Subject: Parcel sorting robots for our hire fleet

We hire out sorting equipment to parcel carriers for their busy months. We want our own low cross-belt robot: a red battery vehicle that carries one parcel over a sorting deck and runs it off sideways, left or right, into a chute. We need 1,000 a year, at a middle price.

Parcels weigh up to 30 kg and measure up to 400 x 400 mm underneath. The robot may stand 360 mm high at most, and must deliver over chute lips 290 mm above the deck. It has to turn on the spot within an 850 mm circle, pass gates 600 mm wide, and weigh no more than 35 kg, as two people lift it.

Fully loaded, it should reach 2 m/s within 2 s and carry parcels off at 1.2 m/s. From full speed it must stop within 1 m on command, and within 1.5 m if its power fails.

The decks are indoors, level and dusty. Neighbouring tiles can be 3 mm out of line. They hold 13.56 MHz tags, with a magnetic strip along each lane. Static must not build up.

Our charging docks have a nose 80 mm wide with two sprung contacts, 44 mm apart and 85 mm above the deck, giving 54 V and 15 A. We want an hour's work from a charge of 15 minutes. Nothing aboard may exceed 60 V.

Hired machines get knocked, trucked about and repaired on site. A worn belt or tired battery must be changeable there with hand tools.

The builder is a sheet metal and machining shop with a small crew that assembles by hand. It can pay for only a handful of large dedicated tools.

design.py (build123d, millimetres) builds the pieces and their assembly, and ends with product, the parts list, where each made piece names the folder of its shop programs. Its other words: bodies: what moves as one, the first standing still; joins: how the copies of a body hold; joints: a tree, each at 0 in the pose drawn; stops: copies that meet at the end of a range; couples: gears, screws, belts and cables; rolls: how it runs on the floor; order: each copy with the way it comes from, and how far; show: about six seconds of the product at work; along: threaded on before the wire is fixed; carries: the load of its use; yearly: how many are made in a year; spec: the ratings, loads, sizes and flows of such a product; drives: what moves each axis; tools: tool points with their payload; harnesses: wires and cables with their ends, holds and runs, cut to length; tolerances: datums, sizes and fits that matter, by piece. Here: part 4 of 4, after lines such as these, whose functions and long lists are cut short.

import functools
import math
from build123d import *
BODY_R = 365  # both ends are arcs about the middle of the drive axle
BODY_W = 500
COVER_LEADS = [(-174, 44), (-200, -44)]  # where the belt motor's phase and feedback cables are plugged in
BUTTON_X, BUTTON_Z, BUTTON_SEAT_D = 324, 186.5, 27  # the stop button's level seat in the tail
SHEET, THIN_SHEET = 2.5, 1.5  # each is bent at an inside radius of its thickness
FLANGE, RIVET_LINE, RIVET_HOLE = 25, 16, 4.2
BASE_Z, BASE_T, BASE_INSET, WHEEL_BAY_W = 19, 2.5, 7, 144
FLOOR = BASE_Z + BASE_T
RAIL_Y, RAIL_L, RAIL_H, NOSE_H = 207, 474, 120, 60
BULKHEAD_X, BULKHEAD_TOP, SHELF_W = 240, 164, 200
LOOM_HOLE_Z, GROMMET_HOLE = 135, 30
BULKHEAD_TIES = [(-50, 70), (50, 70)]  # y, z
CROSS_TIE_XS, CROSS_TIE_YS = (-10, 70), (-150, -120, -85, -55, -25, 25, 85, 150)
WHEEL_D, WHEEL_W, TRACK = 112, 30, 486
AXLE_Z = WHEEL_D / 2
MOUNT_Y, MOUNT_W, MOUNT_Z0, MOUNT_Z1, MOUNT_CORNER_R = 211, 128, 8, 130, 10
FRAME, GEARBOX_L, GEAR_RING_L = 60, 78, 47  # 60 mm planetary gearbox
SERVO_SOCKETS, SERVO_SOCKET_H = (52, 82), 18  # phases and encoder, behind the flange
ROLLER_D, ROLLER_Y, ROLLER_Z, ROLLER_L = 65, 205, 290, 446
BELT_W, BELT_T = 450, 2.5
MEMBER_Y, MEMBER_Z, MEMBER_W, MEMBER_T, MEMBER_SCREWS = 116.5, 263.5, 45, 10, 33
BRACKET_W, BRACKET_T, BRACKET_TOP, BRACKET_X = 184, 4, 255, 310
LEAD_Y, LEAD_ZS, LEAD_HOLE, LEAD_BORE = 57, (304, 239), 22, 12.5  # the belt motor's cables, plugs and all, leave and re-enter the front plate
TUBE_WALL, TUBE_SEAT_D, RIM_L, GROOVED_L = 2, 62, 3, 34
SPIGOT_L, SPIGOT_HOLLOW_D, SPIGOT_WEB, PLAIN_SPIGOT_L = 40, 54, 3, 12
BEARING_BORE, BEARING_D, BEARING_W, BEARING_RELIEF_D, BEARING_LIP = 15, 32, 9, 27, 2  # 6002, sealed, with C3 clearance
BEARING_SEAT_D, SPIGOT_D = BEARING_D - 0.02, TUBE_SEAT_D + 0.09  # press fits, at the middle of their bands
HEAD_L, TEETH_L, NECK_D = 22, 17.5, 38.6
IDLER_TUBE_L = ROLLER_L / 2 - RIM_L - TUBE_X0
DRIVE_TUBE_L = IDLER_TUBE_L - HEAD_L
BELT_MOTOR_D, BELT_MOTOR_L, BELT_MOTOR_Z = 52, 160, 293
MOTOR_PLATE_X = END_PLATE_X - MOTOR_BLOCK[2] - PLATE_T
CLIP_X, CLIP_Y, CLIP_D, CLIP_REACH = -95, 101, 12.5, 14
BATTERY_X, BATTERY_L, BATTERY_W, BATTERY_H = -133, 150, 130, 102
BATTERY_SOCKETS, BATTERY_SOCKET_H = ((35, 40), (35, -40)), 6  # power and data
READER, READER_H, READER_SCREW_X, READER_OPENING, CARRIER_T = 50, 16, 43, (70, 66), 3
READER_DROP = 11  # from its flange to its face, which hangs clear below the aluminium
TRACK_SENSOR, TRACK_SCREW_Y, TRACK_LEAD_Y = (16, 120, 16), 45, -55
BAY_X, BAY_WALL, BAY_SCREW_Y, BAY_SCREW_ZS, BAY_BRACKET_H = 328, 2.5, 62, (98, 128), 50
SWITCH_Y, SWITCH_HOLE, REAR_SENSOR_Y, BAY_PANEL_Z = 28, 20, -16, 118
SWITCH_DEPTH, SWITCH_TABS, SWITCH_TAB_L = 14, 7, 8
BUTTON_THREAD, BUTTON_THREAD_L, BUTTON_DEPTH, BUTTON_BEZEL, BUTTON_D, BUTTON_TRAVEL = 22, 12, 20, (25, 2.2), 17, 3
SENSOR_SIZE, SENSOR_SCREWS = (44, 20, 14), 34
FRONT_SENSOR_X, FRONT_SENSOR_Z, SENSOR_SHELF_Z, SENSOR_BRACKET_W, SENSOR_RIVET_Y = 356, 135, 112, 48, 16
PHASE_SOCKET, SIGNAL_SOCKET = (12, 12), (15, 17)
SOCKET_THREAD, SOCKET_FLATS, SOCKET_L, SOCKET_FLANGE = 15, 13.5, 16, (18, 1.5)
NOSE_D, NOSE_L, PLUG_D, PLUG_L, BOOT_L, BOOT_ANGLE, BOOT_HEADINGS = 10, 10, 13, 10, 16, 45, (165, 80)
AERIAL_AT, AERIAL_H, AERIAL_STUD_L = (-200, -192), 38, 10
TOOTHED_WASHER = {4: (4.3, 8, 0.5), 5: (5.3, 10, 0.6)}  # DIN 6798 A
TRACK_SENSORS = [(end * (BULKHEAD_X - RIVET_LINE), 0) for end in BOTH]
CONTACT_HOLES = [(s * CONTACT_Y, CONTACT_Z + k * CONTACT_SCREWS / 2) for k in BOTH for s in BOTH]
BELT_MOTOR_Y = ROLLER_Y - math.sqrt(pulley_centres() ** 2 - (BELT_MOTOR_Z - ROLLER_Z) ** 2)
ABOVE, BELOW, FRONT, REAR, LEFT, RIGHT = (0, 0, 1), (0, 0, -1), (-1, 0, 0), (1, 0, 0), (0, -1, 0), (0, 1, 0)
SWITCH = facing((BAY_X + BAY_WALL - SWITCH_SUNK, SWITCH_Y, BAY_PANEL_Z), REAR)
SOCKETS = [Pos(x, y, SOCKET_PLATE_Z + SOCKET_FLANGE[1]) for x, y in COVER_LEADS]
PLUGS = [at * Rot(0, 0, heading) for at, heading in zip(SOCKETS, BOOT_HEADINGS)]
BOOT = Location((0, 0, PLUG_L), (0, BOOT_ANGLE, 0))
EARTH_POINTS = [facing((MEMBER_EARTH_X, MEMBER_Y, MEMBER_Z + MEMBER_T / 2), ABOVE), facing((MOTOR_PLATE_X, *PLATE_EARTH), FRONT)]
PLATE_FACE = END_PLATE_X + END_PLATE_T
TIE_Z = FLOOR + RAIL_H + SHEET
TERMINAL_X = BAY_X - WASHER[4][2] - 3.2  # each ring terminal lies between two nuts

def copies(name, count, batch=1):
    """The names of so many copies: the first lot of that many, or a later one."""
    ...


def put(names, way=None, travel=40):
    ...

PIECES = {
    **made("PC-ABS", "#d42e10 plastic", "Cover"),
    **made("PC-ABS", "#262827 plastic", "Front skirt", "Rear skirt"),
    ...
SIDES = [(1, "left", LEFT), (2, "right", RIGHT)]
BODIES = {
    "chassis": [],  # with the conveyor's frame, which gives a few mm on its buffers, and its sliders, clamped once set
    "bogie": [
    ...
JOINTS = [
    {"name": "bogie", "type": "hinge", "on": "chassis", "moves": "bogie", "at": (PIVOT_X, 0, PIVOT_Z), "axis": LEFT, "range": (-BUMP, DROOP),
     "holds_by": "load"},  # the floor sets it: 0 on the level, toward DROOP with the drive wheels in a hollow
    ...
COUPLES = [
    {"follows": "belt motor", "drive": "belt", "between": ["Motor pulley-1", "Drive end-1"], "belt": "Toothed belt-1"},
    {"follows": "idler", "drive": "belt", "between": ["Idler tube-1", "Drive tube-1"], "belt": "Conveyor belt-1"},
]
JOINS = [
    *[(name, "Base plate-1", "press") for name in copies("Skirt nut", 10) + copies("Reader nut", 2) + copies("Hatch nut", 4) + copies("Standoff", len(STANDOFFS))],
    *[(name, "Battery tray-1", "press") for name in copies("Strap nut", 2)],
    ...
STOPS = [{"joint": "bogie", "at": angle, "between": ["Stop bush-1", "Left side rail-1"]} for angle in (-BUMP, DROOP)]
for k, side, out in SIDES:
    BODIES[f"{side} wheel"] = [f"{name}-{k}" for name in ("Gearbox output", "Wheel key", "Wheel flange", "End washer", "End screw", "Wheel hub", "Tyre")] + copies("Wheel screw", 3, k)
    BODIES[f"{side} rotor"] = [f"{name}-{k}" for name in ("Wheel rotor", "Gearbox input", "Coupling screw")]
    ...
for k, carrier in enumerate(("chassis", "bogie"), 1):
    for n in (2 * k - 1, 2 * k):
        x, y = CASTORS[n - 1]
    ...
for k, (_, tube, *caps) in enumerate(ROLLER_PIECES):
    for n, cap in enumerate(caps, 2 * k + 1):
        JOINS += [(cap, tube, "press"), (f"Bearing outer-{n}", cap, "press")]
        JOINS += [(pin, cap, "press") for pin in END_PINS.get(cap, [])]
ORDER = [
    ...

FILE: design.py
    *[{"put": [f"{name} plug-1"], "path": [(0, 0, 18), (0, side * BODY_W / 2, 0)]} for name, side in (("Phase", 1), ("Feedback", -1))],  # from the sides, under the belt
    {"group": "battery", "steps": [
        put("Battery tray-1"),
        put(copies("Strap nut", 2), BELOW),
        put("Battery-1", ABOVE),
        {"group": "strap", "steps": [put("Battery strap-1"), put("Battery pad-1", BELOW, 120)]},
        put("@strap", ABOVE, 120),
        put(copies("Strap screw", 2), ABOVE, 120),
    ]},
    put("@battery", BELOW, 150),
    put(copies("Hatch screw", 4), BELOW),
]

# Wiring
#
# Rails
#   VBAT    46 V (36 to 54), 15 A: the pack, through its BMS and 20 A fuse, to the power board
#   DOCK    54 V, 15 A: charging contacts, 20 A fuse, ideal diode, VBAT. It needs no command, so a flat pack
#           charges, and the pack never feeds the contacts
#   VDRIVE  46 V, 13.5 A and 30 A for a second: an 80 V transistor switch, then a 10 A fuse for each driver's lead
#   +12V    1 A: 2 A fuse, main switch, converter, 1 A fuse; it feeds the control board
#   VTRACK  12 V, 0.2 A through a resettable fuse on the control board, for the track sensors' thin cores
#   +5V     0.5 A on the control board for sensors and reader, 0.2 A on each driver for Hall sensors and encoder
#   FRAME   the motors' earth cores and the feedback screens, bonded to the base under a screw of each driver. The conveyor's
#           beds, end plates and members meet on bare patches and toothed washers, and the earth strap joins them to the belt
#           motor's plate. Its static drains this way, and through the antistatic tyres and castors to the deck
# A second transistor fills the drivers' 1320 uF through 22 ohms for 0.2 s before VDRIVE is switched on.
#
# Stopping
#   RUN and DRIVE_ON each pass a gate and a contact of the stop button, so the processor alone can't keep them up. The gates
#   shut when the watchdog gets no pulse for 20 ms, or when a driver pulls READY low. Main switch or loss of the pack drop both too.
#   Without RUN, or outside 30 to 58 V, a driver loses its gate supply, and its brake relay falls shut and loads the windings
#   with 1.8 ohms each. That takes no power, draws 5.9 A at most and stops the loaded robot in 1.3 m.
#
# Left wheel motor and encoder     Driver board-1   Left phases, Left feedback
# Right wheel motor and encoder    Driver board-2   Right phases, Right feedback
# Belt motor and encoder           Driver board-3   Belt phases, Belt feedback; from the cover's sockets, Conveyor lead
# Conveyor's frame                 Belt motor       Earth strap
# Drivers' commands, RUN, READY    Control board    Bus 1 to 3, RS485
# Stop button                      Control board    Stop button
# Distance sensors, tag reader     Control board    Front sensor, Rear sensor, Tag reader
# Side offset and heading          Control board    Front track, Rear track
# BMS, aerial                      Control board    Battery data, Aerial
# Main switch, charging contacts   Power board      Main switch, Charging

LINK = ["+12V", "GND", "DRIVE_ON", "DRIVE_V", "PACK_V", "DOCK_V", "FILL_ON"]
ENCODER, HALLS = ["ENC_A", "ENC_AN", "ENC_B", "ENC_BN"], ["HALL_U", "HALL_V", "HALL_W"]
FEEDBACK = ["+5V", "GND", *ENCODER, *HALLS, "FRAME"]  # the last is the screen's drain wire
BUS = ["GND", "BUS_A", "BUS_B", "RUN", "READY"]
STOP_PORT = ["RUN_OUT", "RUN", "DRIVE_OUT", "DRIVE_ON"]  # a contact lies between each pair
TRACK_PORT = ["VTRACK", "GND", "BUS_A", "BUS_B"]
PHASES = [("U", "brown"), ("V", "black"), ("FRAME", "green-yellow"), ("W", "grey")]
COLOURS = ["red", "black", "yellow", "green", "blue", "white", "brown", "grey", "orange", "violet"]
MOTOR_AMPS = 5.5


def plug(copy, ref):
    return {"board": copy, "ref": ref}


def outlet(copy, kind, at, out, **more):
    return {"on": copy, "by": kind, "at": at, "out": out, **more}


def over_drives(k, radius, way=1):
    """The two ties on one finger of the cross tie, toward the rear or (way = -1) the front."""
    first, second = [{"tie": "Cross tie-1", "at": (x, CROSS_TIE_YS[k], TIE_Z + radius), "along": (way, 0, 0)} for x in CROSS_TIE_XS[::way]]
    return first, CROSS_TIE_XS[1] - CROSS_TIE_XS[0] + 1, second


def on_bulkhead(end, k, radius):
    return {"tie": f"Bulkhead-{(end + 3) // 2}", "at": (end * (BULKHEAD_X - SHEET - radius), *BULKHEAD_TIES[k]), "along": RIGHT}


def taped(copy, at, along):
    return {"by": "tape", "on": copy, "at": at, "along": along}


def on_battery(k, kind):
    x, y = BATTERY_SOCKETS[k]
    return outlet("Battery-1", kind, (BATTERY_X + x, y, BASE_Z + BATTERY_H + BATTERY_SOCKET_H), ABOVE, row=RIGHT)


def on_wheel_motor(side, k, kind):
    at = ((PHASE_SOCKET, SIGNAL_SOCKET)[k][0] / 2 + 1, side * (MOUNT_Y - GEARBOX_L - SERVO_SOCKETS[k]), AXLE_Z + (FRAME + SERVO_SOCKET_H) / 2)
    return outlet(f"Wheel motor-{(side + 3) // 2}", kind, at, REAR, row=RIGHT)


def on_track_sensor(k):
    return outlet(f"Track sensor-{k}", "lead", (TRACK_SENSORS[k - 1][0], TRACK_LEAD_Y, FLOOR + SHEET + TRACK_SENSOR[2]), ABOVE)


def under_socket(k, name):
    return outlet(f"{name} socket-1", "lead", (*COVER_LEADS[k], SOCKETS[k].position.Z - SOCKET_L), BELOW)


def in_socket(k, name, pins, **more):
    boot = Plane(PLUGS[k] * BOOT).offset(BOOT_L)
    return outlet(f"{name} socket-1", f"push-pull {pins}", tuple(boot.origin), tuple(boot.z_dir), drawn=f"{name} plug-1", after=f"{name} plug-1", **more)


def on_earth_screw(k, out):
    face = Plane(EARTH_POINTS[k - 1]).offset(TOOTHED_WASHER[4][2])
    return outlet(f"Earth screw-{k}", "ring M4", tuple(face.origin), out, row=tuple(face.z_dir))


def supply(net, size, amps):
    return {"wires": [["GND", "a.1", "b.1", f"{size} silicone black", amps], [net, "a.2", "b.2", f"{size} silicone red", amps]]}


def signals(nets):
    return {"wires": [[net, f"a.{k}", f"b.{k}", f"AWG24 {colour}", 0.3] for k, (net, colour) in enumerate(zip(nets, COLOURS[nets[0] == "GND":]), 1)]}


def screened(nets, start="a", end="b", kind="screened cable"):
    cores = [[net, str(k), str(k), colour, 0.2] for k, (net, colour) in enumerate(zip(nets, COLOURS), 1)]
    return {"cables": [{"kind": f"{len(nets)}x0.14 {kind}", "from": start, "to": end, "cores": cores}]}


def feedback(start="a", end="b"):
    return screened(FEEDBACK, start, end, "twisted-pair screened cable")


def phases(start="a", end="b"):
    cores = [[net, str(pin), str(pin), colour, 0 if net == "FRAME" else MOTOR_AMPS] for pin, (net, colour) in enumerate(PHASES, 1)]
    return {"cables": [{"kind": "4x0.75 cable", "from": start, "to": end, "cores": cores}]}


def lead(name, a, b, conductors, *way, cover=None, after="Tie rivet-4"):
    """A harness from one end to another; its way lists free lengths, points and ties in turn."""
    holds = {f"tie {k}": stop for k, stop in enumerate(way) if isinstance(stop, dict)}
    via = ["a", *[f"tie {k}" if isinstance(stop, dict) else stop for k, stop in enumerate(way)], "b"]
    return {"name": name, "after": after, "ends": {"a": a, "b": b}, "holds": holds, "runs": [{"via": via, "cover": cover} if cover else via], **conductors}


POWER, CONTROL, (LEFT_DRIVER, RIGHT_DRIVER, BELT_DRIVER) = "Power board-1", "Control board-1", copies("Driver board", 3)
MOTOR_TAIL_X = MOTOR_PLATE_X - BELT_MOTOR_L
SWITCH_TAB_X = SWITCH.position.X - SWITCH_DEPTH - SWITCH_TAB_L / 2

HARNESSES = [
    # The pack's leads are long enough to unplug it once it is let down through the hatch
    lead("Battery", on_battery(0, "XT60"), plug(POWER, "J1"), supply("VBAT", "AWG12", 15), 190, (-88, 15, 170), (-62, -12, 162), *over_drives(5, 4.6), 115),
    lead("Battery data", on_battery(1, "JST PH 3"), plug(CONTROL, "J6"), signals(["GND", "BMS_TX", "BMS_RX"]), 180, (-112, -85, 142), cover="twisted"),
    lead("Left supply", plug(POWER, "J4"), plug(LEFT_DRIVER, "J1"), supply("VLEFT>VDRIVE", "AWG16", MOTOR_AMPS), 165, (165, -72, 80), cover="twisted"),
    lead("Right supply", plug(POWER, "J5"), plug(RIGHT_DRIVER, "J1"), supply("VRIGHT>VDRIVE", "AWG16", MOTOR_AMPS),
         140, (148, 20, 72), taped("Base plate-1", (150, 82, FLOOR + 3), RIGHT), 130, (175, 130, 68), cover="twisted"),
    lead("Belt supply", plug(POWER, "J3"), plug(BELT_DRIVER, "J1"), supply("VBELT>VDRIVE", "AWG16", MOTOR_AMPS),
         175, (120, 40, 105), *over_drives(6, 3, -1), 150, (-52, 118, 125), cover="twisted"),
    lead("Link", plug(POWER, "J7"), plug(CONTROL, "J1"), signals(LINK), 140, *over_drives(2, 2.5, -1), 155, cover="braid"),
    lead("Bus 1", plug(CONTROL, "J2"), plug(LEFT_DRIVER, "J5"), signals(BUS), 140, *over_drives(0, 1.8), 195, cover="twisted"),
    lead("Bus 2", plug(LEFT_DRIVER, "J4"), plug(RIGHT_DRIVER, "J5"), signals(BUS),
         120, (215, -115, 68), on_bulkhead(1, 0, 3), 102, on_bulkhead(1, 1, 3), 105, (215, 100, 68), cover="twisted"),
    lead("Bus 3", plug(RIGHT_DRIVER, "J4"), plug(BELT_DRIVER, "J5"), signals(BUS), 195, *over_drives(7, 1.8, -1), 140, cover="twisted"),
    lead("Left phases", on_wheel_motor(-1, 0, "Mini-Fit 2x2"), plug(LEFT_DRIVER, "J2"), phases(), 140, (80, -102, 97)),
    lead("Left feedback", on_wheel_motor(-1, 1, "Micro-Fit 2x5"), plug(LEFT_DRIVER, "J3"), feedback(), 220, (82, -80, 108), (82, -135, 108)),
    lead("Right phases", on_wheel_motor(1, 0, "Mini-Fit 2x2"), plug(RIGHT_DRIVER, "J2"), phases(), 150, (84, 108, 102)),
    lead("Right feedback", on_wheel_motor(1, 1, "Micro-Fit 2x5"), plug(RIGHT_DRIVER, "J3"), feedback(), 150, (76, 80, 90)),
    lead("Belt phases", under_socket(0, "Phase"), plug(BELT_DRIVER, "J2"), phases(), 180, (-166, 95, 135), after="Socket screw-2"),
    lead("Belt feedback", under_socket(1, "Feedback"), plug(BELT_DRIVER, "J3"), feedback(), 260, (-198, 20, 136), (-188, 95, 122), after="Socket screw-2"),
    lead("Earth strap", on_earth_screw(1, REAR), on_earth_screw(2, BELOW), {"wires": [["FRAME", "a.1", "b.1", "1.5 mm2 green-yellow"]]}, 90, after="Earth screw-2"),
    # Its slack lets the cover rise far enough for a hand to pull the plug
    lead("Stop button", plug(CONTROL, "J11"), outlet("Stop switch-1", "JST XH 4", (BUTTON_X, 0, BUTTON_Z - BUTTON_DEPTH), BELOW, row=RIGHT), signals(STOP_PORT),
         165, *over_drives(1, 1.8), 185, taped("Bulkhead-2", (BULKHEAD_X - SHEET - 2, -90, 140), RIGHT), 155, (222, -30, 132), (BULKHEAD_X, -6, LOOM_HOLE_Z - 3),
         taped("Bay bracket-1", (275, RIVET_LINE - BAY_SCREW_Y + 2, 125), REAR), 170, (300, -10, 105), (285, 15, 150), cover="twisted"),
    lead("Front sensor", outlet("Distance sensor-1", "lead", (SENSOR_SIZE[2] - FRONT_SENSOR_X, 0, FRONT_SENSOR_Z), REAR), plug(CONTROL, "J3"),
         screened(["+5V", "GND", "SCL1", "SDA1"]), 215, (-BULKHEAD_X, 0, LOOM_HOLE_Z), (-210, 0, 105), on_bulkhead(-1, 0, 2.5), 145, (-205, -118, 80)),
    lead("Rear sensor", outlet("Distance sensor-2", "lead", (BAY_X - SENSOR_SIZE[2], REAR_SENSOR_Y, BAY_PANEL_Z), FRONT), plug(CONTROL, "J4"),
         screened(["+5V", "GND", "SCL2", "SDA2"]), 260, (BULKHEAD_X, -5, LOOM_HOLE_Z + 4), *over_drives(4, 2.5, -1), 205, (-58, -55, 138), (-76, -106, 105)),
    lead("Tag reader", outlet("Tag reader-1", "lead", (0, 0, FLOOR + CARRIER_T - READER_DROP + READER_H), ABOVE), plug(CONTROL, "J5"),
         screened(["+5V", "GND", "TAG_TX", "TAG_RX"]), 145, (-20, -8, 62), (-43, -40, 45), taped("Base plate-1", (-43, -85, FLOOR + 2.5), LEFT), 165, (-48, -118, 58), (-85, -122, 85)),
    lead("Front track", on_track_sensor(1), plug(CONTROL, "J9"), screened(TRACK_PORT), 150, (-205, -95, 85)),
    lead("Rear track", on_track_sensor(2), plug(CONTROL, "J10"), screened(TRACK_PORT),
         76, taped("Bulkhead-2", (BULKHEAD_X - SHEET - 2.5, TRACK_LEAD_Y, 112), ABOVE), 195, *over_drives(3, 2.5, -1), 195, (-75, -85, 140)),
    lead("Aerial", outlet("Aerial-1", "lead", (*AERIAL_AT, FLOOR + RAIL_H - AERIAL_STUD_L), BELOW), {**plug(CONTROL, "J7"), "exit": LEFT},
         {"cables": [{"kind": "coax", "d": 1.4, "from": "a", "to": "b"}]}, 125, (-190, -188, 60)),
    lead("Main switch", plug(POWER, "J6"), outlet("Main switch-1", "spade 4.8", (SWITCH_TAB_X, SWITCH_Y, BAY_PANEL_Z), FRONT, row=ABOVE, pitch=SWITCH_TABS),
         {"wires": [["SWITCH", "a.1", "b.1", "AWG22 red", 0.4], ["VLOGIC", "a.2", "b.2", "AWG22 orange", 0.4]]},
         215, (195, 0, 115), (BULKHEAD_X, 4, LOOM_HOLE_Z + 5), cover="twisted"),
    {
        "name": "Charging",
        "after": "Tie rivet-4",
        "ends": {
            "board": plug(POWER, "J2"),
            **{name: outlet(f"Terminal screw-{k}", "ring M4", (TERMINAL_X, *CONTACT_HOLES[k + 1]), (0, side, -2), row=FRONT) for name, k, side in (("minus", 1, -1), ("plus", 2, 1))},
        },
        "holds": {"fork": {"at": (BULKHEAD_X + 16, 0, LOOM_HOLE_Z - 8), "along": REAR}},
        "runs": [
            {"via": ["board", 150, (190, 22, 112), (BULKHEAD_X, 0, LOOM_HOLE_Z - 5), "fork"], "cover": "braid"},
            ["fork", 110, (304, -30, 80), "minus"],
            ["fork", 110, (304, 30, 80), "plus"],
        ],
        "wires": [["GND", "board.1", "minus.1", "AWG12 silicone black", 15], ["DOCK", "board.2", "plus.1", "AWG12 silicone red", 15]],
    },
    {
        "name": "Conveyor lead",
        "after": "Clip screw-1",
        "ends": {
            "windings": outlet("Belt motor-1", "lead", (MOTOR_TAIL_X, BELT_MOTOR_Y + 10, BELT_MOTOR_Z - 8), FRONT),
            "encoder": outlet("Belt motor-1", "lead", (MOTOR_TAIL_X, BELT_MOTOR_Y - 4, BELT_MOTOR_Z - 8), FRONT),
            "phases": in_socket(0, "Phase", len(PHASES), amps=10, mm2=1),
            "signals": in_socket(1, "Feedback", len(FEEDBACK)),
        },
        "holds": {
            "clip": {"by": "Cable clip-1", "at": (CLIP_X, CLIP_Y - CLIP_REACH, MEMBER_Z + (MEMBER_T + CLIP_D) / 2 + 1.2), "along": FRONT},
            "upper": {"by": "Upper cable bush-1", "at": (-PLATE_FACE + 2, LEAD_Y, LEAD_ZS[0]), "along": FRONT, "after": "Upper cable bush-1"},
            "lower": {"by": "Lower cable bush-1", "at": (-PLATE_FACE - BRACKET_T + 2, LEAD_Y, LEAD_ZS[1]), "along": REAR, "after": "Lower cable bush-1"},
        },
        "runs": [
            ["windings", 126, "clip"],
            ["encoder", 131, "clip"],
            ["clip", 147, "upper", 125, (-275, LEAD_Y, sum(LEAD_ZS) / 2), "lower"],
            ["lower", 63, "phases"],
            ["lower", 125, (-194, 15, 236), "signals"],
        ],
        "cables": phases("windings", "phases")["cables"] + feedback("encoder", "signals")["cables"],
    },
]

SWIVELS = [f"swivel {n}" for n in (1, 2, 3, 4)]

# The belt's pull runs round the rollers' press fits, so they stay tight over their whole bands
END_TIPS = {"Grooved end": GROOVED_L, "Plain end": RIM_L, "Drive end": RIM_L + HEAD_L}
TUBE_LENGTHS = {"Idler tube": IDLER_TUBE_L, "Drive tube": DRIVE_TUBE_L}
GAUGED_AT = PLAIN_SPIGOT_L / 2
TOLERANCES = {
    **{name: {"features": [{"at": (0, 0, tip - BEARING_LIP - BEARING_W / 2), "d": BEARING_SEAT_D, "size": "JS6"},
                           {"at": (0, SPIGOT_D / 2, -GAUGED_AT), "size": "js7"}]} for name, tip in END_TIPS.items()},
    **{name: {"features": [{"at": (0, 0, z), "d": TUBE_SEAT_D, "size": "JS7"} for z in (GAUGED_AT, length - GAUGED_AT)]}
       for name, length in TUBE_LENGTHS.items()},
}

product = {
    "name": "Cross-belt parcel sorting robot",
    "yearly": 1000,
    "pieces": PIECES,
    "bodies": BODIES,
    "joins": JOINS,
    "tolerances": TOLERANCES,
    "joints": JOINTS,
    "stops": STOPS,
    "couples": COUPLES,
    "rolls": {"along": FRONT, "wheels": [[f"{side} wheel", f"Tyre-{k}"] for k, side, _ in SIDES] + [[f"castor {n}", f"Castor wheel-{n}"] for n in (1, 2, 3, 4)]},
    "drives": [
        # 0.64 N m x 8 x 0.95 at 375 rpm: 2.2 m/s
        *[{"joint": f"{side} wheel", "by": [f"Wheel motor-{k}", f"Wheel rotor-{k}"], "rated": 4.8, "peak": 14, "speed": 2250, "brake": False} for k, side, _ in SIDES],
        # 3 N m x 28 / 18 x 0.97 at 385 rpm: 1.36 m/s
        {"joint": "belt", "by": ["Belt motor-1", "Belt motor shaft-1"], "rated": 4.5, "peak": 9, "speed": 2310, "brake": False},
    ],
    "tools": [{"on": "Conveyor belt-1", "at": (0, 0, ROLLER_Z + ROLLER_D / 2 + BELT_T), "payload_kg": 30}],
    "carries": [{"on": copies("Slider bed", 2), "newtons": 300}, {"on": ["Idler tube-1"], "newtons": 300}],  # the parcel as it rides, and as it leaves
    "order": ORDER,
    "harnesses": HARNESSES,
    "show": [
        {"move": {"roll": 600}, "seconds": 1.6},
        {"move": {"belt": 900}, "seconds": 1.2},
        {"move": {"roll": 540, **{name: 180 for name in SWIVELS}}, "seconds": 0.6},
        {"move": {"roll": 0}, "seconds": 1.4},
        {"move": {"belt": 0}, "seconds": 1.2},
    ],
    "spec": {"size": (2 * BODY_R, TRACK + WHEEL_W, ROLLER_Z + ROLLER_D / 2 + BELT_T), "grams": 26000, "volts": 46},
}
